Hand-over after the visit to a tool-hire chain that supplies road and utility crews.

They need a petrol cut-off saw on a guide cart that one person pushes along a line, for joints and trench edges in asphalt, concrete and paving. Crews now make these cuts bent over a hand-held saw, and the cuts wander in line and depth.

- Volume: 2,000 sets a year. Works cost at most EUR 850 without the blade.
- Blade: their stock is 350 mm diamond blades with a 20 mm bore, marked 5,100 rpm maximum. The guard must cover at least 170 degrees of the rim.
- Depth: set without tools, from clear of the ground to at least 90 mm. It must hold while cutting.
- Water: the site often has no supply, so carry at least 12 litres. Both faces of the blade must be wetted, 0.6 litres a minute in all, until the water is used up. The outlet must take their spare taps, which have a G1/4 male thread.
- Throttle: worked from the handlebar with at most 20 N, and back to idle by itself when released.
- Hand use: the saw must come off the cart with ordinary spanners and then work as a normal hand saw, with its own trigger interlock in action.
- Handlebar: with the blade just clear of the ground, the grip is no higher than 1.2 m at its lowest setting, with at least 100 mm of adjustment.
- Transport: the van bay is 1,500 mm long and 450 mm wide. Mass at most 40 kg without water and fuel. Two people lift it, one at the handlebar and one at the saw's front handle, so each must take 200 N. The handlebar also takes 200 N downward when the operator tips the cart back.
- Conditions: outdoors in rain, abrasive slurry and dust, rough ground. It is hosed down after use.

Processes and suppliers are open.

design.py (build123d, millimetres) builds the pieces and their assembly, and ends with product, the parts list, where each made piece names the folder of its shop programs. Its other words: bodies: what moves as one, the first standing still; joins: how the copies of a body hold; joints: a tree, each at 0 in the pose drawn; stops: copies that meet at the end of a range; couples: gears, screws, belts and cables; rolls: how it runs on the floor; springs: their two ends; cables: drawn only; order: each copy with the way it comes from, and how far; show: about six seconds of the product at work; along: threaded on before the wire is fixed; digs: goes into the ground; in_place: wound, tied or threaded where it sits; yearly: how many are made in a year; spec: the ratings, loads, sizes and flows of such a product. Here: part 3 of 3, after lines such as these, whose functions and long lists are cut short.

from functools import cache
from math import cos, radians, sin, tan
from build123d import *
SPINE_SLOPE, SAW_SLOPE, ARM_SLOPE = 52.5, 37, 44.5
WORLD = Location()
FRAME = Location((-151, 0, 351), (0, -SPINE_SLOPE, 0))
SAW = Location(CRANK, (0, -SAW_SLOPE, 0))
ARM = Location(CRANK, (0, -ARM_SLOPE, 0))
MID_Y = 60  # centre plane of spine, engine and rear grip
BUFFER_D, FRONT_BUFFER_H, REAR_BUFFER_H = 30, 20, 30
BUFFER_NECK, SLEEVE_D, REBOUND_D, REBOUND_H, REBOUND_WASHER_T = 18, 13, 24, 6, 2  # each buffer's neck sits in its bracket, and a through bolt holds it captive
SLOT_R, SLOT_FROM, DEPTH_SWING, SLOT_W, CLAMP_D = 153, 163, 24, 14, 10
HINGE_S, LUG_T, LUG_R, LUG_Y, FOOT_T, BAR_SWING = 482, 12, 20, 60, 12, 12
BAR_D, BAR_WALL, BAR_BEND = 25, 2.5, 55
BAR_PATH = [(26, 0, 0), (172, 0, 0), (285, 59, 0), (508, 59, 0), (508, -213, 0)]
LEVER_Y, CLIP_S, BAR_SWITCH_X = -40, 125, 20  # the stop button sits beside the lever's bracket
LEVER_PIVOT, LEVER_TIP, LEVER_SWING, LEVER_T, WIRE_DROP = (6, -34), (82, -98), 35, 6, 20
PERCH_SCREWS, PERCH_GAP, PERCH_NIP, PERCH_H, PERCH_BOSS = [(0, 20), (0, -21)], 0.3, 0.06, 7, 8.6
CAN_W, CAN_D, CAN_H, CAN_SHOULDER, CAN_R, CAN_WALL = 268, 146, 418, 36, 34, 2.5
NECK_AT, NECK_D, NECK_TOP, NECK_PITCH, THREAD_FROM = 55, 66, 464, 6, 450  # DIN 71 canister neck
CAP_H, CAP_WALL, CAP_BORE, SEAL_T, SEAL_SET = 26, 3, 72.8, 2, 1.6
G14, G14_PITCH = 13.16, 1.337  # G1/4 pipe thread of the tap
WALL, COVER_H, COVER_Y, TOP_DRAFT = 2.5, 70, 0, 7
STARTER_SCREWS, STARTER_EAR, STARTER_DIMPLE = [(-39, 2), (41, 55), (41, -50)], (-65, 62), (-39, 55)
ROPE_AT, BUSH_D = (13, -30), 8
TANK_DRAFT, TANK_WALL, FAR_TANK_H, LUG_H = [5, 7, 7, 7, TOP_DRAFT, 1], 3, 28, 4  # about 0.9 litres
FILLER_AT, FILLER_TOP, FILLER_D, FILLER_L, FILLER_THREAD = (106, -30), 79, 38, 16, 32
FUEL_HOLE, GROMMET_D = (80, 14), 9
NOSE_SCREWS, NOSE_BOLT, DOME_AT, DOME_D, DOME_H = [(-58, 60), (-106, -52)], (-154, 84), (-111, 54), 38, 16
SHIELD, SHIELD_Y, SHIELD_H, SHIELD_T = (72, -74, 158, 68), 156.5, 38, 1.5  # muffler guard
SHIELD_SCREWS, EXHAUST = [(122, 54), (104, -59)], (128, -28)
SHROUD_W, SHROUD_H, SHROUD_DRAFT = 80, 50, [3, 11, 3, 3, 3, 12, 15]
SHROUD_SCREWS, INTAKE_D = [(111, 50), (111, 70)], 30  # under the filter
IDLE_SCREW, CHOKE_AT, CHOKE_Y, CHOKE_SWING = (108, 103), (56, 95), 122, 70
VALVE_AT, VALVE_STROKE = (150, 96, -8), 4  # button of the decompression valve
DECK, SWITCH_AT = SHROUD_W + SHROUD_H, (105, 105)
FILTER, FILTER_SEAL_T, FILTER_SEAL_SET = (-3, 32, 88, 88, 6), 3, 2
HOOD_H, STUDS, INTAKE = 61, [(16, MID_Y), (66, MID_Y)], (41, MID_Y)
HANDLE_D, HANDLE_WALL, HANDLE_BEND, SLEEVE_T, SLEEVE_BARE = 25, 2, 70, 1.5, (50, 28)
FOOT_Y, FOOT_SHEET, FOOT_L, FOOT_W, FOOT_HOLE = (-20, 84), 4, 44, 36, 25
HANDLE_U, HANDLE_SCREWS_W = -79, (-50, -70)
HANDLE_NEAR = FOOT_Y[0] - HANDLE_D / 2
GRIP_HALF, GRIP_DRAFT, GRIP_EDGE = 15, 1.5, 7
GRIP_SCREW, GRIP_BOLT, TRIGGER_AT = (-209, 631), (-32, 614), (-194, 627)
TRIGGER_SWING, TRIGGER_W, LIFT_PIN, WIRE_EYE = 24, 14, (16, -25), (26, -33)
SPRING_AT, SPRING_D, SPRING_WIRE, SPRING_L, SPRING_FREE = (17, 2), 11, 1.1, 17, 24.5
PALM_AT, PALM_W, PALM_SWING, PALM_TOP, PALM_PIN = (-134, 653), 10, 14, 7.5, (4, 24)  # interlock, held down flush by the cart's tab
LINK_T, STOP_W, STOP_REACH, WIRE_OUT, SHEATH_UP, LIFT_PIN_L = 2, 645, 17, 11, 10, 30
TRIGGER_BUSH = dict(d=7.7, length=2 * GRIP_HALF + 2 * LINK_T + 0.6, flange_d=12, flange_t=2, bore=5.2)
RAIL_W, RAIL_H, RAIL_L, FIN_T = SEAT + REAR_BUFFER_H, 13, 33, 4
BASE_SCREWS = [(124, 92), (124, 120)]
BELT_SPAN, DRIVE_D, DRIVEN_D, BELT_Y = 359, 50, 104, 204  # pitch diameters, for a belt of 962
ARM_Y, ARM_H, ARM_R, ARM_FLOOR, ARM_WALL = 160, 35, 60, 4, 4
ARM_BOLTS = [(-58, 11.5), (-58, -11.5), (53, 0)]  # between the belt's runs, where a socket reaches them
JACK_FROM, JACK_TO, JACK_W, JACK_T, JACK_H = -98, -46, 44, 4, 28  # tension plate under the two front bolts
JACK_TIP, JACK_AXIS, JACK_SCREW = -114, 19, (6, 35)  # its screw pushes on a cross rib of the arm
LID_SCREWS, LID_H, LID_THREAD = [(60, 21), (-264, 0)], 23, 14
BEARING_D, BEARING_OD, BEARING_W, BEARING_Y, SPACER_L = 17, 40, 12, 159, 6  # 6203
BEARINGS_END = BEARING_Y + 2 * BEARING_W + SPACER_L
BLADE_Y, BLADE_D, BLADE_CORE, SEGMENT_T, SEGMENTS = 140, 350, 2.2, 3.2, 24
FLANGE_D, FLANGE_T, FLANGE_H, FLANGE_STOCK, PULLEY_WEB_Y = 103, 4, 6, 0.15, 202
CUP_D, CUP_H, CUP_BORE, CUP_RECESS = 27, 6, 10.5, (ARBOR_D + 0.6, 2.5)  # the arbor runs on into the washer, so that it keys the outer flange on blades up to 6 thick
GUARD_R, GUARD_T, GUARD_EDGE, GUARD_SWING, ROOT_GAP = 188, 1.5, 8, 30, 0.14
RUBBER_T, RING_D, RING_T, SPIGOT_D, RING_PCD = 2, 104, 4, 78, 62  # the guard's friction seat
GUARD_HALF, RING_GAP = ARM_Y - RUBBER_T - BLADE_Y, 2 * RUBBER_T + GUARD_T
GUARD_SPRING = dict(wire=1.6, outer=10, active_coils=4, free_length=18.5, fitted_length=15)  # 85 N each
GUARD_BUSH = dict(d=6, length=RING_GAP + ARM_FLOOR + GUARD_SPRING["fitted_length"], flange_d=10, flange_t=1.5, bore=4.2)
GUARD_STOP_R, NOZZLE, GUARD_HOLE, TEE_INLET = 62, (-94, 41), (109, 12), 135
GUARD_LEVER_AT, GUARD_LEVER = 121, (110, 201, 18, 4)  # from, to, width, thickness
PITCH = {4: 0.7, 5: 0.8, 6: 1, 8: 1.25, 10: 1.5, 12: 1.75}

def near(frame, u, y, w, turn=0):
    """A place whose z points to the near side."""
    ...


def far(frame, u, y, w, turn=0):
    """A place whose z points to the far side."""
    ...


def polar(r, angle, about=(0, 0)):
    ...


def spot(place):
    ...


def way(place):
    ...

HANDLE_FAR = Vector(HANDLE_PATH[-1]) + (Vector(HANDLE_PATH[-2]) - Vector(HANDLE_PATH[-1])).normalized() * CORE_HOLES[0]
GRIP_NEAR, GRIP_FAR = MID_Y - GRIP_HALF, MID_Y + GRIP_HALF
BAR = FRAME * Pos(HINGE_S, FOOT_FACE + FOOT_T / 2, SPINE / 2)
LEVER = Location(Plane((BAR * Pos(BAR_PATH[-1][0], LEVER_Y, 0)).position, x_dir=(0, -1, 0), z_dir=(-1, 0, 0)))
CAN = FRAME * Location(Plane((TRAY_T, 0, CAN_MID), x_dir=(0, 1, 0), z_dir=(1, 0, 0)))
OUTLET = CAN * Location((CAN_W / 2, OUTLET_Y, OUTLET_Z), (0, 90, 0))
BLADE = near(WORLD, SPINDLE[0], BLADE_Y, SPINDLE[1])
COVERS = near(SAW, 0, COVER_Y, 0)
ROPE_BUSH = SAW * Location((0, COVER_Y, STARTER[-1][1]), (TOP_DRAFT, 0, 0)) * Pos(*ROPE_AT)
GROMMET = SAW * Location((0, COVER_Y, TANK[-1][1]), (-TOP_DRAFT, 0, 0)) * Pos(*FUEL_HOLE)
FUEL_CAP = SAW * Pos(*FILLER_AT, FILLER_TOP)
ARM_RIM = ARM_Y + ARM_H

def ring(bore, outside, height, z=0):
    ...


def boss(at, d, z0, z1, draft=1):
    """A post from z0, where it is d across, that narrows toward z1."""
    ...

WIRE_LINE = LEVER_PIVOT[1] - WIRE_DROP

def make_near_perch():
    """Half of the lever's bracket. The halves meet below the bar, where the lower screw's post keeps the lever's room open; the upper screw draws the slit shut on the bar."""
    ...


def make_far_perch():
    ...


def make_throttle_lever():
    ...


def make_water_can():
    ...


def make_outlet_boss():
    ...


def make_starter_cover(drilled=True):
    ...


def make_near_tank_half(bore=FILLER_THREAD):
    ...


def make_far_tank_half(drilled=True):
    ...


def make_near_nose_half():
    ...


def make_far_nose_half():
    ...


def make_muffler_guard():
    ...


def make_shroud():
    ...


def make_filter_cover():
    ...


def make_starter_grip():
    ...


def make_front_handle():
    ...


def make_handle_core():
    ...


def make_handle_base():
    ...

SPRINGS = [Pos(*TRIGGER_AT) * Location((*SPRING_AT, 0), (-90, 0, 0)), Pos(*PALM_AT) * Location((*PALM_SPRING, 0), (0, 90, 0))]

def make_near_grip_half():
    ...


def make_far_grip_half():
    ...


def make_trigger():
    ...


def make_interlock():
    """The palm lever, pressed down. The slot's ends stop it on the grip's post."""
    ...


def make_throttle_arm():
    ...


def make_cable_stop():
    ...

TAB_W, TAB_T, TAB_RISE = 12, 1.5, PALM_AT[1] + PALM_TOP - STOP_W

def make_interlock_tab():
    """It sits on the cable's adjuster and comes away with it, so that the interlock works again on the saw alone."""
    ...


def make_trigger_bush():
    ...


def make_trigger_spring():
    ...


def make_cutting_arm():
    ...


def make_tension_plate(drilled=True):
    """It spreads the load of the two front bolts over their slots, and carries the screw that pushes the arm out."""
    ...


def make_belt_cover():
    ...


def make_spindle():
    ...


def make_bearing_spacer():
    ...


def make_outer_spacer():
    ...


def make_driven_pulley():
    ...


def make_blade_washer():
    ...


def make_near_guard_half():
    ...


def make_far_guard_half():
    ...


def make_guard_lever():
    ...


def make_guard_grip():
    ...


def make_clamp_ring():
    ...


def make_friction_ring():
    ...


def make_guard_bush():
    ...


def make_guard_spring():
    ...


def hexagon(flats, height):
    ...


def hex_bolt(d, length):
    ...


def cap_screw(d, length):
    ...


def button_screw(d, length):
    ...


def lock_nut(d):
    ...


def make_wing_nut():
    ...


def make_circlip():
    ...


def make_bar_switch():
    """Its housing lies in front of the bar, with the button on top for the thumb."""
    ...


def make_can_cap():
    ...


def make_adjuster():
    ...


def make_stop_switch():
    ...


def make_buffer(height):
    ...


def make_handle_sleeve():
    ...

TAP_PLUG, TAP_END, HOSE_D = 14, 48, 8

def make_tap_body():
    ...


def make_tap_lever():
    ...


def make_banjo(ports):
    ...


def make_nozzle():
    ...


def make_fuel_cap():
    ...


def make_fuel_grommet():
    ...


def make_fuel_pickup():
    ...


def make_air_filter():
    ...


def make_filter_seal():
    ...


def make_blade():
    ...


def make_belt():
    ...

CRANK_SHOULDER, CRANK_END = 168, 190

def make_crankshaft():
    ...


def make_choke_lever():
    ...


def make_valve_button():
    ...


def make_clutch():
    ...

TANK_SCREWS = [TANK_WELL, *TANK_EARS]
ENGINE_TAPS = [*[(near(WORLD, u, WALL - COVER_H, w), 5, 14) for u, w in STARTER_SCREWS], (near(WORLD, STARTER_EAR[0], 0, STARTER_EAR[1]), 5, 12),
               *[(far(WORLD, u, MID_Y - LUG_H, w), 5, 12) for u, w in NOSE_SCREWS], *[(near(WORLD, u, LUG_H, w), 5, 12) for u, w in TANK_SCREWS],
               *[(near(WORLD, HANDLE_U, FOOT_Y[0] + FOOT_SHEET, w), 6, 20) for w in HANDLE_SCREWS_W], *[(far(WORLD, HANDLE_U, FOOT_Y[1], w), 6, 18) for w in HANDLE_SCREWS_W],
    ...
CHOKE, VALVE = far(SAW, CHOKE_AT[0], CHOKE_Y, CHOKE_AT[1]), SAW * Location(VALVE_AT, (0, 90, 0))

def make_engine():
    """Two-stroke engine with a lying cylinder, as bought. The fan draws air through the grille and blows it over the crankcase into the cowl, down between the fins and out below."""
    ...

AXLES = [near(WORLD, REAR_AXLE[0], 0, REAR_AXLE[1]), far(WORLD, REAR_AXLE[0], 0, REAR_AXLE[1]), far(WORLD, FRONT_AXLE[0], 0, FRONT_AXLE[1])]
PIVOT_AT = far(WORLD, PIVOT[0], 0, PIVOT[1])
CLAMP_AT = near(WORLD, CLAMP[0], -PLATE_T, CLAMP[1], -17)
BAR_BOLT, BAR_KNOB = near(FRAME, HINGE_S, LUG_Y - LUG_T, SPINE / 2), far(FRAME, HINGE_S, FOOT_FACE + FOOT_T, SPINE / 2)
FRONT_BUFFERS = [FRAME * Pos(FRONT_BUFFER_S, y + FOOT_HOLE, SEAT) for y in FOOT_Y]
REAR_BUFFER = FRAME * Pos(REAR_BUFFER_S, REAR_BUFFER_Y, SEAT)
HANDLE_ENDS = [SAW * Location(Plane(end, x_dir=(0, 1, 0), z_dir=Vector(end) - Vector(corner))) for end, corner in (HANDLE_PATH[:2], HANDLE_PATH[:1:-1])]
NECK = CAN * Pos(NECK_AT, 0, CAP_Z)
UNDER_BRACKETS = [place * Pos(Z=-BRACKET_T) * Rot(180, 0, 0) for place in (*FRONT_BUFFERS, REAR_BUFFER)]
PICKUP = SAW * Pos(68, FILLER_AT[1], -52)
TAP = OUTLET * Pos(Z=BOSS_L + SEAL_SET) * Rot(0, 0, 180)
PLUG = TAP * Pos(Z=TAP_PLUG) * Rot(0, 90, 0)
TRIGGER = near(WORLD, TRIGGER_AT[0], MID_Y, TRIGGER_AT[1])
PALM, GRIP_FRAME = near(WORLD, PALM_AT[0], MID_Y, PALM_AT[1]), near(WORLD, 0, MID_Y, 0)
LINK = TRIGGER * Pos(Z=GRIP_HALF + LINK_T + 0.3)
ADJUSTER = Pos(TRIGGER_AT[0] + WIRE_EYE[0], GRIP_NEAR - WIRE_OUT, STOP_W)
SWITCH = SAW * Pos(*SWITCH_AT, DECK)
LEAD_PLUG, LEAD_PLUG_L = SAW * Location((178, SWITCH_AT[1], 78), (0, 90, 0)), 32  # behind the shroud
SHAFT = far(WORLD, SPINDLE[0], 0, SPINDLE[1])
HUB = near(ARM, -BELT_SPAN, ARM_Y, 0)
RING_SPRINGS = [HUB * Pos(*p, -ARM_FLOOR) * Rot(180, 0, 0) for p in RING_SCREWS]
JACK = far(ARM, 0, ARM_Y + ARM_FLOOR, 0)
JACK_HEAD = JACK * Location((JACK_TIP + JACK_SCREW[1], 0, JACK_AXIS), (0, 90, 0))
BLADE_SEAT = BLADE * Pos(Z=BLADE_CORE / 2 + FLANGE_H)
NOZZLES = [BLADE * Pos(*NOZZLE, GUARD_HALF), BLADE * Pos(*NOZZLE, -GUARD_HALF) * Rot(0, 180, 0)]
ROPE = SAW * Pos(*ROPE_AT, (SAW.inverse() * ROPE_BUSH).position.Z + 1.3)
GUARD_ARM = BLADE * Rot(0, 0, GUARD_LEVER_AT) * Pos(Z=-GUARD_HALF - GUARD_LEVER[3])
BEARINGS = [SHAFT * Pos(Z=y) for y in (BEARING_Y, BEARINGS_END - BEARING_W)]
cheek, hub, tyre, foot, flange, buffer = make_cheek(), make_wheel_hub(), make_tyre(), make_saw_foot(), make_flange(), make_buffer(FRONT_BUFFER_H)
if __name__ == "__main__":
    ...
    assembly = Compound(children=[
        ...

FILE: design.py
        LEVER * Pos(BAR_SWITCH_X, 0, 0) * Rot(0, 90, 0) * make_bar_switch(),  # Bar switch-1
        LEVER * make_near_perch(),  # Near perch-1
        LEVER * make_far_perch(),  # Far perch-1
        *[LEVER * Pos(*p, PERCH_H) * cap_screw(4, 20) for p in PERCH_SCREWS],  # Perch screw
        *[LEVER * Pos(*p, -PERCH_H) * Rot(180, 0, 0) * lock_nut(4) for p in PERCH_SCREWS],  # Perch nut
        LEVER * Pos(*LEVER_PIVOT, -PERCH_H) * boss((0, 0), 5, 0, 14, 0),  # Lever pin-1
        LEVER * Pos(*LEVER_PIVOT) * make_throttle_lever(),  # Throttle lever-1
        CAN * make_water_can(),  # Water can-1
        NECK * make_can_cap(),  # Can cap-1
        NECK * ring(58, 74, SEAL_T, CAP_H - CAP_WALL - SEAL_T),  # Cap seal-1
        OUTLET * Pos(Z=-CAN_WALL) * make_outlet_boss(),  # Outlet boss-1
        TAP * ring(13.4, 20, SEAL_T, -SEAL_T),  # Tap seal-1
        TAP * make_tap_body(),  # Tap body-1
        PLUG * make_tap_lever(),  # Tap lever-1
        *[place * buffer for place in FRONT_BUFFERS],  # Front buffer

        REAR_BUFFER * make_buffer(REAR_BUFFER_H),  # Rear buffer-1
        *[place * ring(SLEEVE_D, REBOUND_D, REBOUND_H) for place in UNDER_BRACKETS],  # Rebound ring
        *[place * ring(8.4, REBOUND_D, REBOUND_WASHER_T, REBOUND_H) for place in UNDER_BRACKETS],  # Mount washer
        *[place * Pos(Z=REBOUND_H + REBOUND_WASHER_T) * hex_bolt(8, 50) for place in UNDER_BRACKETS[:2]],  # Front mount bolt

        REAR_BUFFER * Pos(Z=REAR_BUFFER_H + RAIL_H) * hex_bolt(8, 70),  # Rear mount bolt-1
        *[place * Pos(Z=FRONT_BUFFER_H + FOOT_SHEET) * lock_nut(8) for place in FRONT_BUFFERS],  # Mount nut
        UNDER_BRACKETS[2] * Pos(Z=REBOUND_H + REBOUND_WASHER_T) * lock_nut(8),  # Mount nut
        SAW * make_engine(),  # Engine-1
        far(SAW, 0, 0, 0) * make_crankshaft(),  # Crankshaft-1
        CHOKE * make_choke_lever(),  # Choke lever-1
        VALVE * make_valve_button(),  # Decompression button-1
        near(SAW, 0, SHIELD_Y, 0) * make_muffler_guard(),  # Muffler guard-1
        far(SAW, 0, 0, 0) * make_clutch(),  # Clutch-1
        *[FRAME * Pos(Y=y) * foot for y in FOOT_Y],  # Saw foot
        SAW * make_front_handle(),  # Front handle-1
        SAW * make_handle_sleeve(),  # Handle sleeve-1
        *[end * make_handle_core() for end in HANDLE_ENDS],  # Handle core
        *[near(SAW, HANDLE_U, HANDLE_NEAR - HANDLE_D / 2, w) * cap_screw(6, 45) for w in HANDLE_SCREWS_W],  # Handle screw, thread lock
        far(SAW, HANDLE_FAR.X, HANDLE_FAR.Y + HANDLE_D / 2, HANDLE_FAR.Z) * cap_screw(6, 45),  # Handle screw, thread lock
        *[far(SAW, HANDLE_U, FOOT_Y[1] + FOOT_SHEET, w) * cap_screw(6, 16) for w in HANDLE_SCREWS_W],  # Frame screw, thread lock
        *[near(FRAME, s, GRIP_NEAR - FIN_T, w) * cap_screw(6, 16) for s, w in BASE_SCREWS],  # Frame screw, thread lock
        near(SAW, 0, MID_Y, 0) * make_near_nose_half(),  # Near nose half-1
        near(SAW, 0, MID_Y, 0) * make_far_nose_half(),  # Far nose half-1

        near(SAW, NOSE_BOLT[0], MID_Y - LUG_H, NOSE_BOLT[1]) * button_screw(5, 16),  # Nose bolt-1
        far(SAW, NOSE_BOLT[0], MID_Y + LUG_H, NOSE_BOLT[1]) * lock_nut(5),  # Nose nut-1
        *[far(SAW, u, MID_Y + LUG_H, w) * button_screw(5, 16) for u, w in NOSE_SCREWS],  # Housing screw, thread lock
        *[COVERS * Pos(*p, LUG_H) * button_screw(5, 16) for p in TANK_SCREWS],  # Housing screw, thread lock
        COVERS * make_near_tank_half(),  # Near tank half-1
        COVERS * make_far_tank_half(),  # Far tank half-1
        FUEL_CAP * make_fuel_cap(),  # Fuel cap-1
        GROMMET * make_fuel_grommet(),  # Fuel grommet-1
        PICKUP * make_fuel_pickup(),  # Fuel pickup-1
        COVERS * make_starter_cover(),  # Starter cover-1
        *[COVERS * Pos(*p, COVER_H) * button_screw(5, 12) for p in STARTER_SCREWS],  # Cover screw, thread lock
        COVERS * Pos(*STARTER_EAR, WALL) * button_screw(5, 12),  # Cover screw, thread lock
        *[SAW * Pos(*p, DECK) * button_screw(5, 12) for p in SHROUD_SCREWS],  # Cover screw, thread lock
        *[far(ARM, u, ARM_RIM + WALL, w) * button_screw(5, 12) for u, w in LID_SCREWS],  # Cover screw, thread lock
        *[far(SAW, u, SHIELD_Y, w) * button_screw(5, 12) for u, w in SHIELD_SCREWS],  # Cover screw, thread lock
        ROPE_BUSH * (ring(5.5, BUSH_D, WALL, -WALL) + ring(5.5, 12, 1, -WALL - 1)),  # Rope bush-1
        ROPE * Rot(90, 0, 0) * make_starter_grip(),  # Starter grip-1
        SAW * Pos(Z=SHROUD_W) * make_shroud(),  # Shroud-1
        SWITCH * make_stop_switch(),  # Stop switch-1
        SWITCH * (hexagon(10, 3.2) - boss((0, 0), 6, 0, 3.2, 0)),  # Switch nut-1
        *[SAW * Pos(*p, DECK - WALL - 12 + 85) * boss((0, 0), 5, 0, -85, 0) for p in STUDS],  # Filter stud, thread lock
        SAW * Pos(Z=DECK) * make_filter_seal(),  # Filter seal-1
        SAW * Pos(Z=DECK + FILTER_SEAL_SET) * make_air_filter(),  # Air filter-1
        SAW * Pos(Z=DECK) * make_filter_cover(),  # Filter cover-1
        *[SAW * Pos(*p, DECK + HOOD_H) * Rot(0, 0, 25) * make_wing_nut() for p in STUDS],  # Wing nut
        near(FRAME, 0, GRIP_NEAR, 0) * make_handle_base(),  # Handle base-1
        GRIP_FRAME * make_near_grip_half(),  # Near grip half-1
        GRIP_FRAME * make_far_grip_half(),  # Far grip half-1
        near(WORLD, GRIP_BOLT[0], GRIP_NEAR - FIN_T, GRIP_BOLT[1]) * cap_screw(6, 45),  # Grip bolt-1
        far(WORLD, GRIP_BOLT[0], GRIP_FAR, GRIP_BOLT[1]) * lock_nut(6),  # Grip nut-1
        near(WORLD, 0, GRIP_NEAR, 0) * make_cable_stop(),  # Cable stop-1
        ADJUSTER * make_adjuster(),  # Cable adjuster-1
        *[ADJUSTER * Pos(Z=z) * (hexagon(8, 2.5) - boss((0, 0), 5, 0, 2.5, 0)) for z in (TAB_T, -LINK_T - 2.5)],  # Adjuster nut
        ADJUSTER * make_interlock_tab(),  # Interlock tab-1
        LEAD_PLUG * boss((0, 0), 10, 0, LEAD_PLUG_L, 0),  # Lead plug-1
        near(WORLD, GRIP_SCREW[0], GRIP_NEAR - LINK_T, GRIP_SCREW[1]) * cap_screw(5, 40),  # Grip screw, thread lock-1
        TRIGGER * Pos(Z=-GRIP_HALF) * make_trigger_bush(),  # Trigger bush-1
        TRIGGER * Pos(Z=TRIGGER_BUSH["length"] + TRIGGER_BUSH["flange_t"] - GRIP_HALF) * cap_screw(5, 45),  # Trigger screw, thread lock-1
        TRIGGER * make_trigger(),  # Trigger-1
        LINK * make_throttle_arm(),  # Throttle arm-1
        LINK * Pos(*LIFT_PIN, LINK_T) * boss((0, 0), 4, 0, -LIFT_PIN_L, 0),  # Lift pin-1
        PALM * make_interlock(),  # Interlock-1
        PALM * Pos(Z=-PALM_PIN[1] / 2) * boss((0, 0), PALM_PIN[0], 0, PALM_PIN[1], 0),  # Interlock pin-1
        *[GRIP_FRAME * place * make_trigger_spring() for place in SPRINGS],  # Trigger spring
        near(ARM, 0, ARM_RIM, 0) * make_cutting_arm(),  # Cutting arm-1
        JACK * make_tension_plate(),  # Tension plate-1
        JACK_HEAD * hex_bolt(*JACK_SCREW),  # Tension screw-1
        JACK * Location((JACK_FROM, 0, JACK_AXIS), (0, -90, 0)) * (hexagon(10, 5.2) - boss((0, 0), 6, 0, 5.2, 0)),  # Tension nut-1
        JACK * Pos(*ARM_BOLTS[2]) * ring(8.4, 21, JACK_T),  # Arm washer-1
        *[JACK * Pos(*p, JACK_T) * ring(8.4, 16, 1.6) for p in ARM_BOLTS],  # Arm lock washer
        *[JACK * Pos(*p, JACK_T + 1.6) * hex_bolt(8, 25) for p in ARM_BOLTS],  # Arm bolt
        *[place * ring(28.5, BEARING_OD, BEARING_W) for place in BEARINGS],  # Outer ring
        *[place * ring(BEARING_D, 24.4, BEARING_W) for place in BEARINGS],  # Inner ring
        SHAFT * Pos(Z=BEARING_Y + BEARING_W) * make_bearing_spacer(),  # Bearing spacer-1
        SHAFT * Pos(Z=BEARING_Y + BEARING_W) * make_outer_spacer(),  # Outer spacer-1
        SHAFT * Pos(Z=BEARINGS_END + 0.15) * make_circlip(),  # Circlip-1
        SHAFT * make_spindle(),  # Spindle-1
        SHAFT * make_driven_pulley(),  # Driven pulley-1
        SHAFT * Pos(Z=PULLEY_WEB_Y) * ring(8.4, 21, 4),  # Pulley washer-1
        SHAFT * Pos(Z=PULLEY_WEB_Y + 4) * hex_bolt(8, 20),  # Pulley bolt, thread lock-1
        far(ARM, 0, 0, 0) * make_belt(),  # Belt-1
        far(ARM, 0, ARM_RIM, 0) * make_belt_cover(),  # Belt cover-1
        BLADE * make_near_guard_half(),  # Near guard half-1
        BLADE * make_far_guard_half(),  # Far guard half-1
        GUARD_ARM * make_guard_lever(),  # Guard lever-1
        GUARD_ARM * Pos(GUARD_R + 1, 0, GUARD_LEVER[3] / 2) * Rot(0, 90, 90) * make_guard_grip(),  # Guard grip-1
        *[HUB * Pos(Z=z) * make_friction_ring() for z in (0, RUBBER_T + GUARD_T)],  # Friction ring
        HUB * Pos(Z=RING_GAP) * make_clamp_ring(),  # Clamp ring-1
        *[place * make_guard_spring() for place in RING_SPRINGS],  # Guard spring
        *[place * Pos(Z=-ARM_FLOOR - RING_GAP) * make_guard_bush() for place in RING_SPRINGS],  # Guard bush
        *[place * Pos(Z=GUARD_SPRING["fitted_length"] + GUARD_BUSH["flange_t"]) * cap_screw(4, 30) for place in RING_SPRINGS],  # Ring screw, thread lock
        HUB * Pos(GUARD_STOP_R, 0, 0) * cap_screw(5, 12),  # Guard stop, thread lock-1
        *[place * Pos(Z=-GUARD_T) * Rot(180, 0, 0) * (ring(6, 11, 4) + ring(6, 8.7, 0.9, -0.9)) for place in NOZZLES],  # Clinch nut
        NOZZLES[0] * make_banjo([192]),  # Elbow-1
        NOZZLES[1] * make_banjo([-12, TEE_INLET]),  # Tee-1
        *[place * Pos(Z=12) * make_nozzle() for place in NOZZLES],  # Nozzle
        SHAFT * Pos(Z=BLADE_Y + BLADE_CORE / 2) * flange,  # Flange-1
        BLADE * Pos(Z=BLADE_CORE / 2) * flange,  # Flange-2
        BLADE * make_blade(),  # Blade-1
        BLADE_SEAT * make_blade_washer(),  # Blade washer-1
        BLADE_SEAT * ring(10.5, 16, 1.5, CUP_H),  # Blade lock washer-1
        BLADE_SEAT * Pos(Z=CUP_H + 1.5) * hex_bolt(10, 25),  # Blade bolt-1
    ])

YELLOW, ORANGE, WHITE = "#e6b812", "#d9480f", "#e4e2da"
STEEL, NYLON = "mild steel S235", "PA6-GF30"


def made(material, finish, *names, **more):
    return {n: {"folder": n.lower().replace(" ", "_"), "material": material, "finish": finish, **more} for n in names}


def bought(what, finish="zinc steel", **more):
    return {"bought": what, "finish": finish, **more}


def thread(male, d, start, end, pitch=None):
    return {"male": male, "d": d, "pitch": pitch or PITCH[d], "from": [0, 0, start], "to": [0, 0, end]}


def copies(name, *numbers):
    return [f"{name}-{n}" for n in numbers]


def put(names, direction, travel=40, **more):
    """A step of assembly; direction is a vector, or a place to come from along its z."""
    return {"put": [names] if isinstance(names, str) else names, "from": way(direction) if isinstance(direction, Location) else direction, "travel": travel, **more}


def group(name, first, *steps):
    return {"group": name, "steps": [{"put": [first] if isinstance(first, str) else first}, *steps]}


def hinge(name, on, moves, place, **more):
    return {"name": name, "type": "hinge", "on": on, "moves": moves, "at": spot(place), "axis": way(place), **more}


def along(body, place, direction):
    """A point of a cable, and its heading, in the coordinates of that place."""
    return [body, spot(place), list((place * Pos(*direction)).position - place.position)]


NEAR, FAR, UP, DOWN = [0, -1, 0], [0, 1, 0], [0, 0, 1], [0, 0, -1]
UPHILL, DOWNHILL, UNDER = FRAME * Rot(0, 90, 0), FRAME * Rot(0, -90, 0), FRAME * Rot(180, 0, 0)
ENGINE = "two-stroke engine 111 cm3 4.8 kW with fan and cowl, carburettor with fast-idle choke, decompression valve, muffler, ignition and rewind starter"
TAP_NAME, BUFFER = "brass ball valve G1/4 with push-in outlet for 8 mm hose", "centre-bonded rubber mount {} x {}, neck 18, steel sleeve for M8, 600 N/mm each way with its rebound ring"
FRAME_WELDS = [("Cross member-1", "Spine-1"), ("End plate-1", "Cross member-1"), ("Stop plate-1", "Cross member-1"), ("Saddle-1", "Spine-1"), ("Saddle-1", "Cross member-1"),
               ("Rear bracket-1", "Spine-1"), ("Hinge lug-1", "Spine-1"), ("Lug rosette-1", "Hinge lug-1"), ("Tray wall-1", "Spine-1"), ("Tray floor-1", "Tray wall-1"), ("Tray brace-1", "Tray wall-1"), ("Cheek-2", "Spine-1"),
               *[(c, other) for c in copies("Cheek", 1, 2) for other in ("Tray floor-1", "Skid-1", "Rear axle-1")]]  # MAG
SHEATH = [along("handlebar", LEVER * Pos(-26, WIRE_LINE), (-1, 0, 0)), along("handlebar", BAR * Pos(440, 59, -30), (-1, 0, 0.08)), along("handlebar", BAR * Pos(275, 36, -17), (-1, -0.5, 0.1)),
          along("handlebar", BAR * Pos(205, -2, 4), (-1, -0.3, 0.25)), along("handlebar", BAR * Pos(CLIP_S, 0, BAR_D / 2 + 3.3), (-1, 0, 0)),
          along("frame", Pos(-20, 45, 740), (-1, 0, -0.3)), along("frame", Pos(-152, 38, 703), (-1, 0, -0.55)),
          along("cable end", ADJUSTER * Pos(Z=SHEATH_UP + 8), (0, 0, -1))]

product = {
    "name": "Petrol cut-off saw on a guide cart",
    "yearly": 2000,
    "pieces": {
        **made(STEEL, f"{YELLOW} paint", "Spine", "Cross member", "End plate", "Stop plate", "Saddle", "Rear bracket", "Tray wall", "Tray floor", "Tray brace", "Cheek", "Skid",
               "Rear axle", "Depth plate", "Swing arm", "Stub axle"),
        **made(STEEL, f"{YELLOW} paint", "Hinge lug", threads=[thread(False, 10, 0, LUG_T)]),
        **made(STEEL, "black paint", "Bar foot", "Handlebar"),
        **made(STEEL, f"{WHITE} paint", "Saw foot"),
        **made(STEEL, f"{ORANGE} paint", "Guard lever"),
        **made(STEEL, "zinc steel", "Throttle arm", "Cable stop", "Clamp ring"),
        **made(STEEL, "zinc steel", "Tension plate", threads=[{**thread(False, 6, 0, 0), "from": [JACK_FROM, 0, JACK_AXIS], "to": [JACK_FROM + JACK_T, 0, JACK_AXIS]}]),
        **made(STEEL, "black paint", "Interlock tab"),
        **made("steel DC01", "zinc steel", "Muffler guard"),
        **made("steel DC01", f"{ORANGE} paint", "Near guard half", "Far guard half"),
        **made("steel C45", "zinc steel", "Flange"),
        **made("free-cutting steel 11SMnPb30", "zinc steel", "Pivot bush", "Trigger bush", "Guard bush", "Bearing spacer", "Outer spacer", "Driven pulley", "Blade washer"),
        **made("alloy steel 42CrMo4", "blackened steel", "Spindle"),
        **made("stainless steel 304", "stainless steel", "Trigger spring", "Guard spring"),
        **made("aluminium 6061-T4", "black paint", "Front handle"),
        **made("aluminium 6061-T6", "aluminium", "Handle core"),
        **made("aluminium A380", f"{WHITE} paint", "Handle base"),
        **made("aluminium A380", "grey paint", "Cutting arm"),
        **made(NYLON, f"{WHITE} plastic", "Starter cover", "Near tank half", "Far tank half", "Near nose half", "Far nose half", "Belt cover"),
        **made(NYLON, f"{ORANGE} plastic", "Shroud", "Filter cover"),

        **made(NYLON, "black plastic", "Near grip half", "Far grip half", "Trigger", "Interlock", "Near perch", "Far perch", "Throttle lever", "Starter grip"),
        **made("PP", "black plastic", "Wheel hub"),
        **made("HDPE", "#cdbf9b plastic", "Water can", "Outlet boss"),
        **made("rubber EPDM", "black rubber", "Tyre", "Guard grip", "Friction ring"),
        "Engine": bought(ENGINE, "dark grey paint", material="aluminium A380", grams=6000,
                         threads=[{**thread(False, d, 0, 0), "from": spot(p), "to": spot(p * Pos(Z=-depth))} for p, d, depth in ENGINE_TAPS]),
        "Crankshaft": bought(ENGINE, "steel", threads=[thread(True, 12, CRANK_SHOULDER, CRANK_END, 1)]),
        **{name: bought(ENGINE, "black plastic", grams=10) for name in ("Choke lever", "Decompression button")},
        "Clutch": bought("centrifugal clutch 76 mm with SPZ pulley 50 mm, hub M12x1 left-hand, engages at 3800 rpm", "blackened steel", grams=550, threads=[thread(False, 12, CRANK_SHOULDER, CRANK_END + 2, 1)]),  # this thread and the crankshaft's are left-hand
        "Belt": bought("V-belt XPZ 962", "black rubber", material="rubber CR"),
        "Blade": bought("segmented diamond blade 350 x 3.2 x 20", "#6f6b5c paint", material="steel C45"),
        "Air filter": bought("paper air filter element", "white paper", grams=70),
        "Fuel cap": bought("vented winged fuel cap M32x2 with NBR seal", f"{WHITE} plastic", material="PA6", threads=[thread(True, FILLER_THREAD, 0, -10, 2)]),
        "Fuel grommet": bought("fuel line grommet for a 9 hole in a 3 wall, 6 hose", "black rubber", material="rubber NBR"),
        "Fuel pickup": bought("weighted fuel pick-up with felt filter, for 6 x 3 hose", "white felt", grams=15),
        "Handle sleeve": bought("grip hose 25 x 1.5, cut to length", "black rubber", material="rubber EPDM"),
        "Star knob": bought("star knob 60, female M10", "black plastic", grams=55, threads=[thread(False, 10, 0, 24)]),
        "Clamp lever": bought("adjustable clamp lever 100 with stud M10x25", "dark grey paint", grams=200, threads=[thread(True, CLAMP_D, 0, -25)]),
        "Front buffer": bought(BUFFER.format(BUFFER_D, FRONT_BUFFER_H), "black", grams=40),
        "Rear buffer": bought(BUFFER.format(BUFFER_D, REAR_BUFFER_H), "black", grams=55),
        "Rebound ring": bought("rebound ring 24 x 13 x 6 of the rubber mount", "black rubber", material="rubber CR"),
        "Tap body": bought(TAP_NAME, "brass", threads=[thread(True, G14, 0, -12, G14_PITCH)]),
        "Tap lever": bought(TAP_NAME, "black plastic"),
        "Elbow": bought("push-in banjo elbow for 8 mm hose, with seals", "#3558c8 plastic", material="acetal (POM)"),
        "Tee": bought("push-in double banjo for 8 mm hose, with seals", "#3558c8 plastic", material="acetal (POM)"),
        "Nozzle": bought("stainless hollow banjo bolt M6, bore 3", "stainless steel", threads=[thread(True, 6, -12, -18)]),
        "Cable clip": bought("worm-drive hose clip 20-32 with cable eye", "stainless steel"),
        "Bar switch": bought("sealed latching stop button with clamp for a 25 mm bar and two-core lead", "black plastic", grams=40),
        "Lead plug": bought("sealed two-pole in-line plug and socket", "black plastic", grams=10),
        "Lift pin": bought("slotted spring pin ISO 8752 4x30", "blackened steel"),
        **{name: bought("sealed ball bearing 6203-2RS C3", "steel") for name in ("Outer ring", "Inner ring")},
        "Cap seal": bought("flat gasket 74 x 58 x 2", "black rubber", material="rubber EPDM"),
        "Bar plug": bought("hollow ribbed tube plug 25 x 2.5", "black rubber", material="rubber EPDM"),
        "Cable adjuster": bought("cable adjuster M5x18 for 5 mm sheath", threads=[thread(True, 5, 6, -12)]),
        "Stop switch": bought("sealed on-off toggle switch, bush M6x0.75", "stainless steel", grams=6, threads=[thread(True, 6, -WALL, 6, 0.75)]),
        "Rope bush": bought("knurled brass rope bush 8 x 5.5", "brass", material="brass C360"),
        "Tap seal": bought("flat gasket G1/4, 13.4 x 20 x 2", "black rubber", material="rubber EPDM"),
        "Filter seal": bought("closed-cell foam gasket of the filter element, 3 thick", "black rubber", material="foam"),
        "Can cap": bought("vented canister cap DIN 71", "black plastic", material="PP"),
        **{name: bought("weld-on toothed rosette 36 x 10.5, 60 teeth 1 high", f"{colour} paint", material=STEEL)
           for name, colour in (("Lug rosette", YELLOW), ("Foot rosette", "black"))},
        "Circlip": bought("circlip DIN 472 40x1.75", "blackened steel"),

        "Clamp washer": bought("washer DIN 7349 M10, 10.5x25x4"),
        "Wheel washer": bought("washer ISO 7093 M12, 13x37x3"),
        "Mount washer": bought("washer ISO 7093 M8, 8.4x24x2"),
        **{name: bought("washer DIN 7349 M8, 8.4x21x4") for name in ("Pulley washer", "Arm washer")},
        "Blade lock washer": bought("ribbed locking washer M10, 10.5x16x1.5"),
        "Arm lock washer": bought("ribbed locking washer M8, 8.4x16x1.6"),
        "Plate bolt, thread lock": bought("ISO4017 M8x20", f"{YELLOW} paint"),
        "Hinge bolt, thread lock": bought("ISO4017 M10x45", f"{YELLOW} paint"),
        **{name: {"bought": size} for name, size in {
            "Wheel clip": "DIN6799 9", "Pivot bolt, thread lock": "ISO4017 M10x25", "Knob washer": "ISO7089 M10", "Perch screw": "ISO4762 M4x20", "Perch nut": "ISO10511 M4",
            "Lever pin": "ISO2338 5x14", "Interlock pin": "ISO2338 4x24", "Front mount bolt": "ISO4017 M8x50", "Rear mount bolt": "ISO4017 M8x70", "Mount nut": "ISO7040 M8", "Nose bolt": "ISO7380 M5x16", "Nose nut": "ISO7040 M5",
            "Handle screw, thread lock": "ISO4762 M6x45", "Frame screw, thread lock": "ISO4762 M6x16", "Housing screw, thread lock": "ISO7380 M5x16", "Cover screw, thread lock": "ISO7380 M5x12",
            "Filter stud, thread lock": "ROD M5x85", "Wing nut": "DIN315 M5", "Adjuster nut": "ISO4035 M5", "Switch nut": "ISO4035 M6x0.75", "Grip bolt": "ISO4762 M6x45", "Grip nut": "ISO7040 M6", "Grip screw, thread lock": "ISO4762 M5x40", "Trigger screw, thread lock": "ISO4762 M5x45",
            "Arm bolt": "ISO4017 M8x25", "Tension screw": "ISO4017 M6x35", "Tension nut": "ISO4032 M6", "Pulley bolt, thread lock": "ISO4017 M8x20", "Ring screw, thread lock": "ISO4762 M4x30", "Guard stop, thread lock": "ISO4762 M5x12",
            "Clinch nut": "CLINCH M6", "Blade bolt": "ISO4017 M10x25"}.items()},
    },
    "bodies": {
        "frame": ["Spine-1"],
        "near wheel": ["Wheel hub-1", "Tyre-1"], "far wheel": ["Wheel hub-2", "Tyre-2"], "front wheel": ["Wheel hub-3", "Tyre-3"],
        "swing arm": ["Swing arm-1", "Stub axle-1", "Wheel washer-3", "Wheel clip-3", "Clamp washer-1"], "clamp lever": ["Clamp lever-1"],
        "handlebar": ["Bar foot-1", "Foot rosette-1", "Handlebar-1", "Bar plug-1", "Cable clip-1", "Bar switch-1", "Near perch-1", "Far perch-1", "Lever pin-1", *copies("Perch screw", 1, 2), *copies("Perch nut", 1, 2)],
        "star knob": ["Star knob-1"], "throttle lever": ["Throttle lever-1"], "trigger": ["Trigger-1", "Throttle arm-1", "Lift pin-1"],
        "interlock": ["Interlock-1"], "cable end": ["Cable adjuster-1", "Adjuster nut-1", "Interlock tab-1"], "cable nut": ["Adjuster nut-2"], "choke": ["Choke lever-1"], "valve button": ["Decompression button-1"],
        "lead plug": ["Lead plug-1"], "starter grip": ["Starter grip-1"], "fuel pickup": ["Fuel pickup-1"], "can cap": ["Can cap-1", "Cap seal-1"], "fuel cap": ["Fuel cap-1"], "tap lever": ["Tap lever-1"],
        "crank": ["Crankshaft-1", "Clutch-1"],
        "spindle": ["Spindle-1", *copies("Inner ring", 1, 2), "Bearing spacer-1", "Driven pulley-1", "Pulley washer-1", "Pulley bolt, thread lock-1", *copies("Flange", 1, 2), "Blade-1", "Blade washer-1", "Blade lock washer-1", "Blade bolt-1"],
        "guard": ["Near guard half-1", "Far guard half-1", "Guard lever-1", "Guard grip-1", "Elbow-1", "Tee-1", *copies("Clinch nut", 1, 2), *copies("Nozzle", 1, 2)],
    },
    "joins": [
        *[[a, b, "weld"] for a, b in FRAME_WELDS], ["Stub axle-1", "Swing arm-1", "weld"], ["Bar foot-1", "Handlebar-1", "weld"], ["Foot rosette-1", "Bar foot-1", "weld"],
        ["Near guard half-1", "Far guard half-1", "weld"], ["Guard lever-1", "Far guard half-1", "weld"],  # TIG
        ["Near tank half-1", "Far tank half-1", "weld"], ["Outlet boss-1", "Water can-1", "weld"],  # by hot plate, and by spinning
        *[[f"Tyre-{n}", f"Wheel hub-{n}", "press"] for n in (1, 2, 3)],  # stretched on over the rim's flange
        *[[f"Outer ring-{n}", "Cutting arm-1", "press"] for n in (1, 2)], *[[f"Inner ring-{n}", "Spindle-1", "press"] for n in (1, 2)],
        ["Circlip-1", "Cutting arm-1", "snap"], ["Clinch nut-1", "Near guard half-1", "press"], ["Clinch nut-2", "Far guard half-1", "press"], ["Guard grip-1", "Guard lever-1", "press"],
        ["Lift pin-1", "Trigger-1", "press"], ["Lift pin-1", "Throttle arm-1", "press"],
        ["Cable clip-1", "Handlebar-1", "clamp"], ["Bar switch-1", "Handlebar-1", "clamp"], ["Cap seal-1", "Can cap-1", "press"], ["Bar plug-1", "Handlebar-1", "press"], ["Rope bush-1", "Starter cover-1", "press"],
        ["Fuel grommet-1", "Far tank half-1", "snap"], ["Handle sleeve-1", "Front handle-1", "press"], ["Water can-1", "Tray floor-1", "rests"],
    ],
    "joints": [
        hinge("near wheel", "frame", "near wheel", AXLES[1]), hinge("far wheel", "frame", "far wheel", AXLES[1]), hinge("front wheel", "swing arm", "front wheel", AXLES[2]),
        hinge("depth", "frame", "swing arm", PIVOT_AT, range=[0, DEPTH_SWING], after={"clamp": 60}, holds_by=["Depth plate-1", "Swing arm-1"]),
        hinge("clamp", "swing arm", "clamp lever", CLAMP_AT, type="screw", pitch=PITCH[CLAMP_D], range=[0, 2700], comes_out=True),
        hinge("bar", "frame", "handlebar", BAR_KNOB, range=[-BAR_SWING, BAR_SWING], after={"knob": 360}, holds_by=["Lug rosette-1", "Foot rosette-1"]),  # it locks only tooth by tooth
        hinge("knob", "frame", "star knob", BAR_KNOB, type="screw", pitch=PITCH[10], range=[0, 3420], comes_out=True),
        hinge("throttle", "handlebar", "throttle lever", LEVER * Pos(*LEVER_PIVOT), range=[0, LEVER_SWING]),
        hinge("trigger", "frame", "trigger", TRIGGER, range=[0, TRIGGER_SWING]),
        hinge("cable nut", "cable end", "cable nut", ADJUSTER * Rot(180, 0, 0), type="screw", pitch=PITCH[5], range=[0, 4500], comes_out=True),
        hinge("unhook", "frame", "cable end", near(ADJUSTER, 0, 0, 0), type="slide", range=[0, 30], comes_out=True, after={"cable nut": 360}, holds_by=["Adjuster nut-2", "Cable stop-1"]),
        hinge("interlock", "frame", "interlock", PALM, range=[-PALM_SWING, 0], after={"cable nut": 360, "unhook": 30}),
        hinge("choke", "frame", "choke", CHOKE, range=[0, CHOKE_SWING], holds_by=["Engine-1", "Choke lever-1"]),
        hinge("decompression", "frame", "valve button", VALVE, type="slide", range=[-VALVE_STROKE, 0], holds_by=["Engine-1", "Decompression button-1"]),
        hinge("cap", "frame", "can cap", NECK, type="screw", pitch=NECK_PITCH, range=[0, 720], comes_out=True),
        hinge("fuel cap", "frame", "fuel cap", FUEL_CAP, type="screw", pitch=2, range=[0, 1800], comes_out=True),
        hinge("tap", "frame", "tap lever", PLUG, range=[0, 90], holds_by=["Tap body-1", "Tap lever-1"]),
        hinge("starter grip", "frame", "starter grip", ROPE, slack=True),  # it also pulls out on its rope, and the rewind spring draws it back to its bush
        hinge("fuel pickup", "frame", "fuel pickup", near(PICKUP, 0, 0, 28), slack=True),  # it hangs on the fuel line, and falls to where the fuel lies
        hinge("lead plug", "frame", "lead plug", LEAD_PLUG, slack=True),  # it hangs on the stop button's lead
        hinge("engine", "frame", "crank", near(SAW, 0, BELT_Y, 0)),
        hinge("spindle", "frame", "spindle", BLADE),
        hinge("guard", "frame", "guard", BLADE, range=[-GUARD_SWING, GUARD_SWING], holds_by=["Friction ring-1", "Far guard half-1"]),
    ],
    "stops": [{"joint": joint, "at": at, "between": pair} for joint, ends, pair in (
        ("depth", (0, DEPTH_SWING), ["Clamp lever-1", "Depth plate-1"]), ("bar", (-BAR_SWING, BAR_SWING), ["Bar foot-1", "Spine-1"]),
        ("throttle", (0, LEVER_SWING), ["Throttle lever-1", "Near perch-1"]), ("trigger", (0,), ["Trigger-1", "Near grip half-1"]), ("interlock", (-PALM_SWING, 0), ["Interlock-1", "Near grip half-1"]),
        ("guard", (-GUARD_SWING, GUARD_SWING), ["Far guard half-1", "Guard stop, thread lock-1"])) for at in ends],
    "couples": [{"follows": "spindle", "drive": "engine", "between": ["Driven pulley-1", "Clutch-1"], "belt": "Belt-1"},
                {"follows": "trigger", "drive": "throttle", "ratio": TRIGGER_SWING / LEVER_SWING, "cable": True}],
    "rolls": {"along": [-1, 0, 0], "wheels": [["near wheel", "Tyre-1"], ["far wheel", "Tyre-2"], ["front wheel", "Tyre-3"]]},
    "digs": ["Blade-1"],
    "springs": [{"copy": f"Trigger spring-{n}", "from": [body, spot(GRIP_FRAME * place)], "to": ["frame", spot(GRIP_FRAME * place * Pos(Z=SPRING_L))]} for n, body, place in zip((1, 2), ("trigger", "interlock"), SPRINGS)],
    "cables": [
        {"d": 5, "finish": "black plastic", "through": SHEATH},  # sheath of the throttle cable
        {"d": 1.5, "finish": "steel", "through": [along("throttle lever", LEVER * Pos(LEVER_PIVOT[0] - 2, WIRE_LINE), (-1, 0, 0)), *SHEATH, along("cable end", ADJUSTER * Pos(Z=-12), (0, 0, -1)),
                                                   along("trigger", LINK * Pos(*WIRE_EYE, LINK_T + 0.5), (0, -1, -0.6))]},
        {"d": 1.5, "finish": "steel", "through": [along("trigger", TRIGGER * Pos(*LIFT_PIN, -9), (-1, -0.4, 0)), along("frame", SAW * Pos(120, MID_Y + 9, 90), (-1, 0, 0.25))]},  # pulls the carburettor's lever 12 mm
        {"d": HOSE_D, "finish": "black plastic", "through": [along("frame", TAP * Pos(Z=TAP_END), (0, 0, 1)), along("frame", Pos(-140, 232, 292), (-1, 0, -0.1)), along("frame", Pos(-335, 196, 275), (-1, 0.1, -0.3)),
                                                        along("frame", Pos(-410, 230, 258), (-1, 0.1, 0)), along("frame", Pos(-550, 226, 296), (-1, -0.2, 0)), along("guard", NOZZLES[1] * Pos(*polar(24, TEE_INLET), 6), (*polar(-1, TEE_INLET), 0))]},  # water hose
        {"d": HOSE_D, "finish": "black plastic", "through": [along("guard", NOZZLES[1] * Pos(*polar(24, -12), 6), (*polar(1, -12), 0)), along("guard", BLADE * Pos(-201, 12, 0), (0, 0, 1)),
                                                        along("guard", NOZZLES[0] * Pos(*polar(24, 192), 6), (*polar(-1, 192), 0))]},
        {"d": 6, "finish": "black rubber", "through": [along("fuel pickup", PICKUP * Pos(Z=24), (0, 0, 1)), along("frame", GROMMET * Pos(Z=-6), (0, 0, 1)), along("frame", GROMMET * Pos(Z=3), (0, 0, 1)),
                                                        along("frame", SAW * Pos(FUEL_HOLE[0], 40, 96), (0, 1, 0))]},  # fuel line
        {"d": 4, "finish": "white nylon", "through": [along("frame", SAW * Pos(*ROPE_AT, 36), (0, 0, 1)), along("starter grip", ROPE * Pos(Z=30), (0, 0, 1))]},  # starter rope
        {"d": 5, "finish": "black rubber", "through": [along("frame", SAW * Pos(135, 40, 56), (1, 0, 0)), along("frame", SAW * Pos(158, 8, 55), (0.4, -1, 0)), along("frame", SAW * Pos(176, -22, 32), (0, 0, -1)),
                                                        along("frame", SAW * Pos(165, 0, 8), (-0.2, 1, 0)), along("frame", SAW * Pos(160, 66, 20), (0, 1, 0))]},  # ignition lead
        *[{"d": 2, "finish": "black plastic", "through": [along("frame", SWITCH * Pos(side * 4, 0, -18), (0, 0, -1)), along("frame", SAW * Pos(SWITCH_AT[0] - 14 + side * 4, SWITCH_AT[1], 71), (0, 0, -1))]} for side in (-1, 1)],  # the switch earths the ignition
        {"d": 3, "finish": "black plastic", "through": [along("frame", SAW * Pos(112, SWITCH_AT[1], 71), (0, 0, 1)), along("frame", SAW * Pos(150, SWITCH_AT[1], 75.5), (1, 0, 0)), along("lead plug", LEAD_PLUG, (0, 0, 1))]},  # so does the bar's stop button, through this tail under the shroud's rim
        {"d": 4, "finish": "black plastic", "through": [along("lead plug", LEAD_PLUG * Pos(Z=LEAD_PLUG_L), (0, 0, 1)), along("frame", Pos(-20, 85, 745), (1, 0, 0.3)), along("handlebar", BAR * Pos(CLIP_S, 11, 20), (1, 0, 0)),
                                                        along("handlebar", BAR * Pos(230, 34, 20), (1, 0.5, 0)), along("handlebar", BAR * Pos(400, 59, 20), (1, 0, 0)),
                                                        along("handlebar", LEVER * Pos(-38, 0, BAR_D / 2 + 9), (1, 0, 0)), along("handlebar", LEVER * Pos(BAR_SWITCH_X, 0, BAR_D / 2 + 9), (1, 0, 0))]},  # the stop button's lead
    ],
    "order": [
        group("chassis", "Tray wall-1", put("Tray floor-1", DOWNHILL, 220), put("Tray brace-1", UPHILL), put(copies("Cheek", 1, 2), DOWNHILL), put("Skid-1", DOWN), put("Rear axle-1", FAR, 300), put("Spine-1", FRAME),
              put("Cross member-1", DOWNHILL), put("End plate-1", NEAR), put("Stop plate-1", FAR), put(["Saddle-1", "Rear bracket-1"], FRAME), put("Hinge lug-1", UPHILL), put("Lug rosette-1", FAR)),
        {"put": ["@chassis"]},
        *[step for n, side in ((1, NEAR), (2, FAR)) for step in (
            group(f"wheel {n}", f"Wheel hub-{n}", put(f"Tyre-{n}", side, 60)), put(f"@wheel {n}", side, 80), put(f"Wheel washer-{n}", side, 15), put(f"Wheel clip-{n}", [-1, 0, 0], 25))],
        group("front leg", "Swing arm-1", put("Stub axle-1", FAR), group("wheel 3", "Wheel hub-3", put("Tyre-3", FAR, 60)), put("@wheel 3", FAR, 80), put("Wheel washer-3", FAR, 15),
              put("Wheel clip-3", [-1, 0, 0], 25), put("Depth plate-1", NEAR), put("Pivot bush-1", FAR), put("Pivot bolt, thread lock-1", FAR), put("Clamp washer-1", NEAR), put("Clamp lever-1", NEAR)),
        put("@front leg", NEAR, 150), put(copies("Plate bolt, thread lock", 1, 2), NEAR), put("Hinge bolt, thread lock-1", NEAR, 50),
        group("bar", "Handlebar-1", put("Bar foot-1", DOWNHILL), put("Foot rosette-1", NEAR), put("Bar switch-1", NEAR, 170), put("Bar plug-1", NEAR), {"put": ["Cable clip-1"], "in_place": "opened"}, put("Far perch-1", [1, 0, 0]), put("Lever pin-1", LEVER), put("Throttle lever-1", LEVER),
              put("Near perch-1", LEVER), put(copies("Perch screw", 1, 2), LEVER), put(copies("Perch nut", 1, 2), [1, 0, 0])),
        put("@bar", FAR, 60), put("Knob washer-1", FAR), put("Star knob-1", FAR),
        group("saw", ["Engine-1", "Crankshaft-1", "Choke lever-1", "Decompression button-1"], put("Muffler guard-1", FAR, 50), put(copies("Cover screw, thread lock", 9, 10), FAR, 20),
              group("nose", "Near nose half-1", put("Far nose half-1", FAR), put("Nose bolt-1", NEAR), put("Nose nut-1", FAR)), put("@nose", SAW * Rot(0, -90, 0), 100), put(copies("Housing screw, thread lock", 1, 2), FAR, 150),
              put("Saw foot-1", NEAR), put("Saw foot-2", FAR), put(copies("Frame screw, thread lock", 1, 2), FAR, 20), put("Handle base-1", NEAR, 15), put(copies("Frame screw, thread lock", 3, 4), NEAR, 20),
              group("starter cover", "Starter cover-1", put("Rope bush-1", ROPE_BUSH * Rot(180, 0, 0), 10)), put("@starter cover", NEAR, 80), put(copies("Cover screw, thread lock", 1, 2, 3, 4), NEAR, 20), put("Starter grip-1", SAW, 20),
              group("tank", "Near tank half-1", put("Far tank half-1", FAR), put("Fuel grommet-1", GROMMET, 10),
                    {"put": ["Fuel pickup-1"], "path": [spot(Rot(0, -SAW_SLOPE, 0) * Pos(move)) for move in ((32, 0, 10), (0, 0, 140))]}, put("Fuel cap-1", SAW, 20)),
              put("@tank", NEAR, 80), put(copies("Housing screw, thread lock", 3, 4, 5), NEAR, 90),

              put(copies("Filter stud, thread lock", 1, 2), SAW, 20), group("shroud", "Shroud-1", put("Stop switch-1", SAW * Rot(180, 0, 0), 60), put("Switch nut-1", SAW, 20)), put("@shroud", SAW, 130),
              put(copies("Cover screw, thread lock", 5, 6), SAW, 20), put("Filter seal-1", SAW, 80), put("Air filter-1", SAW, 80), put("Filter cover-1", SAW, 80),
              put(copies("Wing nut", 1, 2), SAW, 20),
              group("grip", "Far grip half-1", group("trigger", "Trigger-1", put("Trigger spring-1", UP, 10)), put("@trigger", NEAR),
                    put("Interlock pin-1", NEAR), group("interlock", "Interlock-1", put("Trigger spring-2", [1, 0, 0], 10)), put("@interlock", NEAR), put("Near grip half-1", NEAR),
                    put("Cable stop-1", NEAR), put("Lift pin-1", NEAR), put("Throttle arm-1", NEAR), put("Trigger bush-1", NEAR)),
              put("@grip", [0.5, 0, 0.87], 120), put(["Grip screw, thread lock-1", "Trigger screw, thread lock-1", "Grip bolt-1"], NEAR, 50), put("Grip nut-1", FAR),
              group("handle", "Front handle-1", {"put": ["Handle sleeve-1"], "along": "Front handle-1"}, *map(put, copies("Handle core", 1, 2), HANDLE_ENDS, (50, 50))),
              put("@handle", SAW * Rot(0, -45, 0), 250), put(copies("Handle screw, thread lock", 1, 2), NEAR, 50), put("Handle screw, thread lock-3", FAR, 50),
              group("cutter", "Cutting arm-1", put(["Outer ring-1", "Inner ring-1"], FAR), put("Outer spacer-1", FAR), put("Bearing spacer-1", FAR), put(["Outer ring-2", "Inner ring-2"], FAR), put("Circlip-1", FAR),
                    put("Guard stop, thread lock-1", NEAR, 20), put("Friction ring-1", NEAR),
                    group("guard", "Far guard half-1", put("Clinch nut-2", NEAR, 10), put("Guard lever-1", FAR), group("guard side", "Near guard half-1", put("Clinch nut-1", FAR, 10)), put("@guard side", NEAR),
                          put("Guard grip-1", GUARD_ARM * Rot(0, 90, 0)), put("Elbow-1", NEAR), put("Tee-1", FAR), put("Nozzle-1", NEAR), put("Nozzle-2", FAR)),
                    put("@guard", NEAR), *[{"put": [name], "path": [[0, -10, 0], [0, 0, -120]]} for name in ("Friction ring-2", "Clamp ring-1")],
                    *[put(copies(name, 1, 2, 3, 4), FAR, 60) for name in ("Guard spring", "Guard bush", "Ring screw, thread lock")],
                    put("Spindle-1", NEAR, 90), put("Driven pulley-1", FAR), put("Pulley washer-1", FAR), put("Pulley bolt, thread lock-1", FAR)),
              put("@cutter", FAR, 60), group("tensioner", "Tension plate-1", put("Tension screw-1", JACK_HEAD), put("Tension nut-1", JACK_HEAD * Rot(180, 0, 0), 20)), put("@tensioner", FAR),
              put("Arm washer-1", FAR), put(copies("Arm lock washer", 1, 2, 3), FAR), put("Clutch-1", FAR), {"put": ["Belt-1"], "in_place": "wound"},  # laid on with the arm slid back
              put(copies("Arm bolt", 1, 2, 3), FAR, 60), put("Belt cover-1", FAR), put(copies("Cover screw, thread lock", 7, 8), FAR, 50),  # the bolts are tightened once the screw has drawn the belt taut
              *[{"put": [name], "path": [[0, -y, 0], [0, 0, -220]]} for name, y in (("Flange-1", 15.9), ("Blade-1", 10.4), ("Flange-2", 7.7))], *[put(f"Blade {name}-1", NEAR) for name in ("washer", "lock washer", "bolt")]),
        put([*copies("Front buffer", 1, 2), "Rear buffer-1"], FRAME), put("@saw", FRAME, 200),
        *[put(copies(name, 1, 2), UNDER, 70) for name in ("Rebound ring", "Mount washer")],
        *[{"put": [name], "path": [[7 * v for v in way(UNDER)], [0, -60, 0]]} for name in ("Rebound ring-3", "Mount washer-3", "Mount nut-3")], put("Rear mount bolt-1", FRAME, 72),
        put(copies("Front mount bolt", 1, 2), UNDER, 70), *[{"put": [f"Mount nut-{n}"], "path": [[13 * v for v in way(FRAME)], [60 * v for v in way(UPHILL)]]} for n in (1, 2)],
        group("cable end", "Cable adjuster-1", put("Adjuster nut-1", DOWN, 20), put("Interlock tab-1", DOWN, 20)), put("@cable end", NEAR), put("Adjuster nut-2", DOWN, 15), put("Lead plug-1", FAR),
        group("can", "Water can-1", put("Outlet boss-1", FAR), put("Tap seal-1", FAR), put(["Tap body-1", "Tap lever-1"], FAR), group("cap", "Can cap-1", put("Cap seal-1", DOWNHILL)),
              put("@cap", UPHILL, 30, lead=NECK_PITCH, at=spot(NECK))),
        put("@can", UPHILL, 220),
    ],
    "spec": {"size": [1200, 430, 1170], "grams": 36000, "use": "outdoor, wet", "rpm": 9500, "mates": [["Outlet boss-1", "G1/4"]],
             "work": [{"drive": "throttle", "by": "hand", "out": "trigger", "travel": TRIGGER_SWING}, {"drive": "engine", "by": "motor", "out": "spindle", "travel": round(360 * DRIVE_D / DRIVEN_D), "newtons": 9500, "rated": 5400}],
             "loads": [{"on": "Handlebar-1", "newtons": 200, "way": DOWN, "at": spot(BAR * Pos(BAR_PATH[-1][0], -110, 0))}, {"joint": "spindle", "newton_metres": 13}],
             "flows": [{"of": "water", "bar": 0.05, "in": spot(NECK), "out": spot(OUTLET * Pos(Z=1)), "bore": 5}]},  # it runs on through the bought tap, hoses and nozzles to the blade
    "show": [{"move": {"throttle": LEVER_SWING, "engine": 720}, "seconds": 1}, {"move": {"clamp": 60, "engine": 1440}, "seconds": 0.5, "steady": True},
             {"move": {"depth": 16, "engine": 2880}, "seconds": 1, "steady": True}, {"move": {"depth": 0, "engine": 4320}, "seconds": 1, "steady": True},
             {"move": {"clamp": 0, "engine": 5040}, "seconds": 0.5, "steady": True}, {"move": {"roll": 300, "engine": 7920}, "seconds": 2, "steady": True}],
}
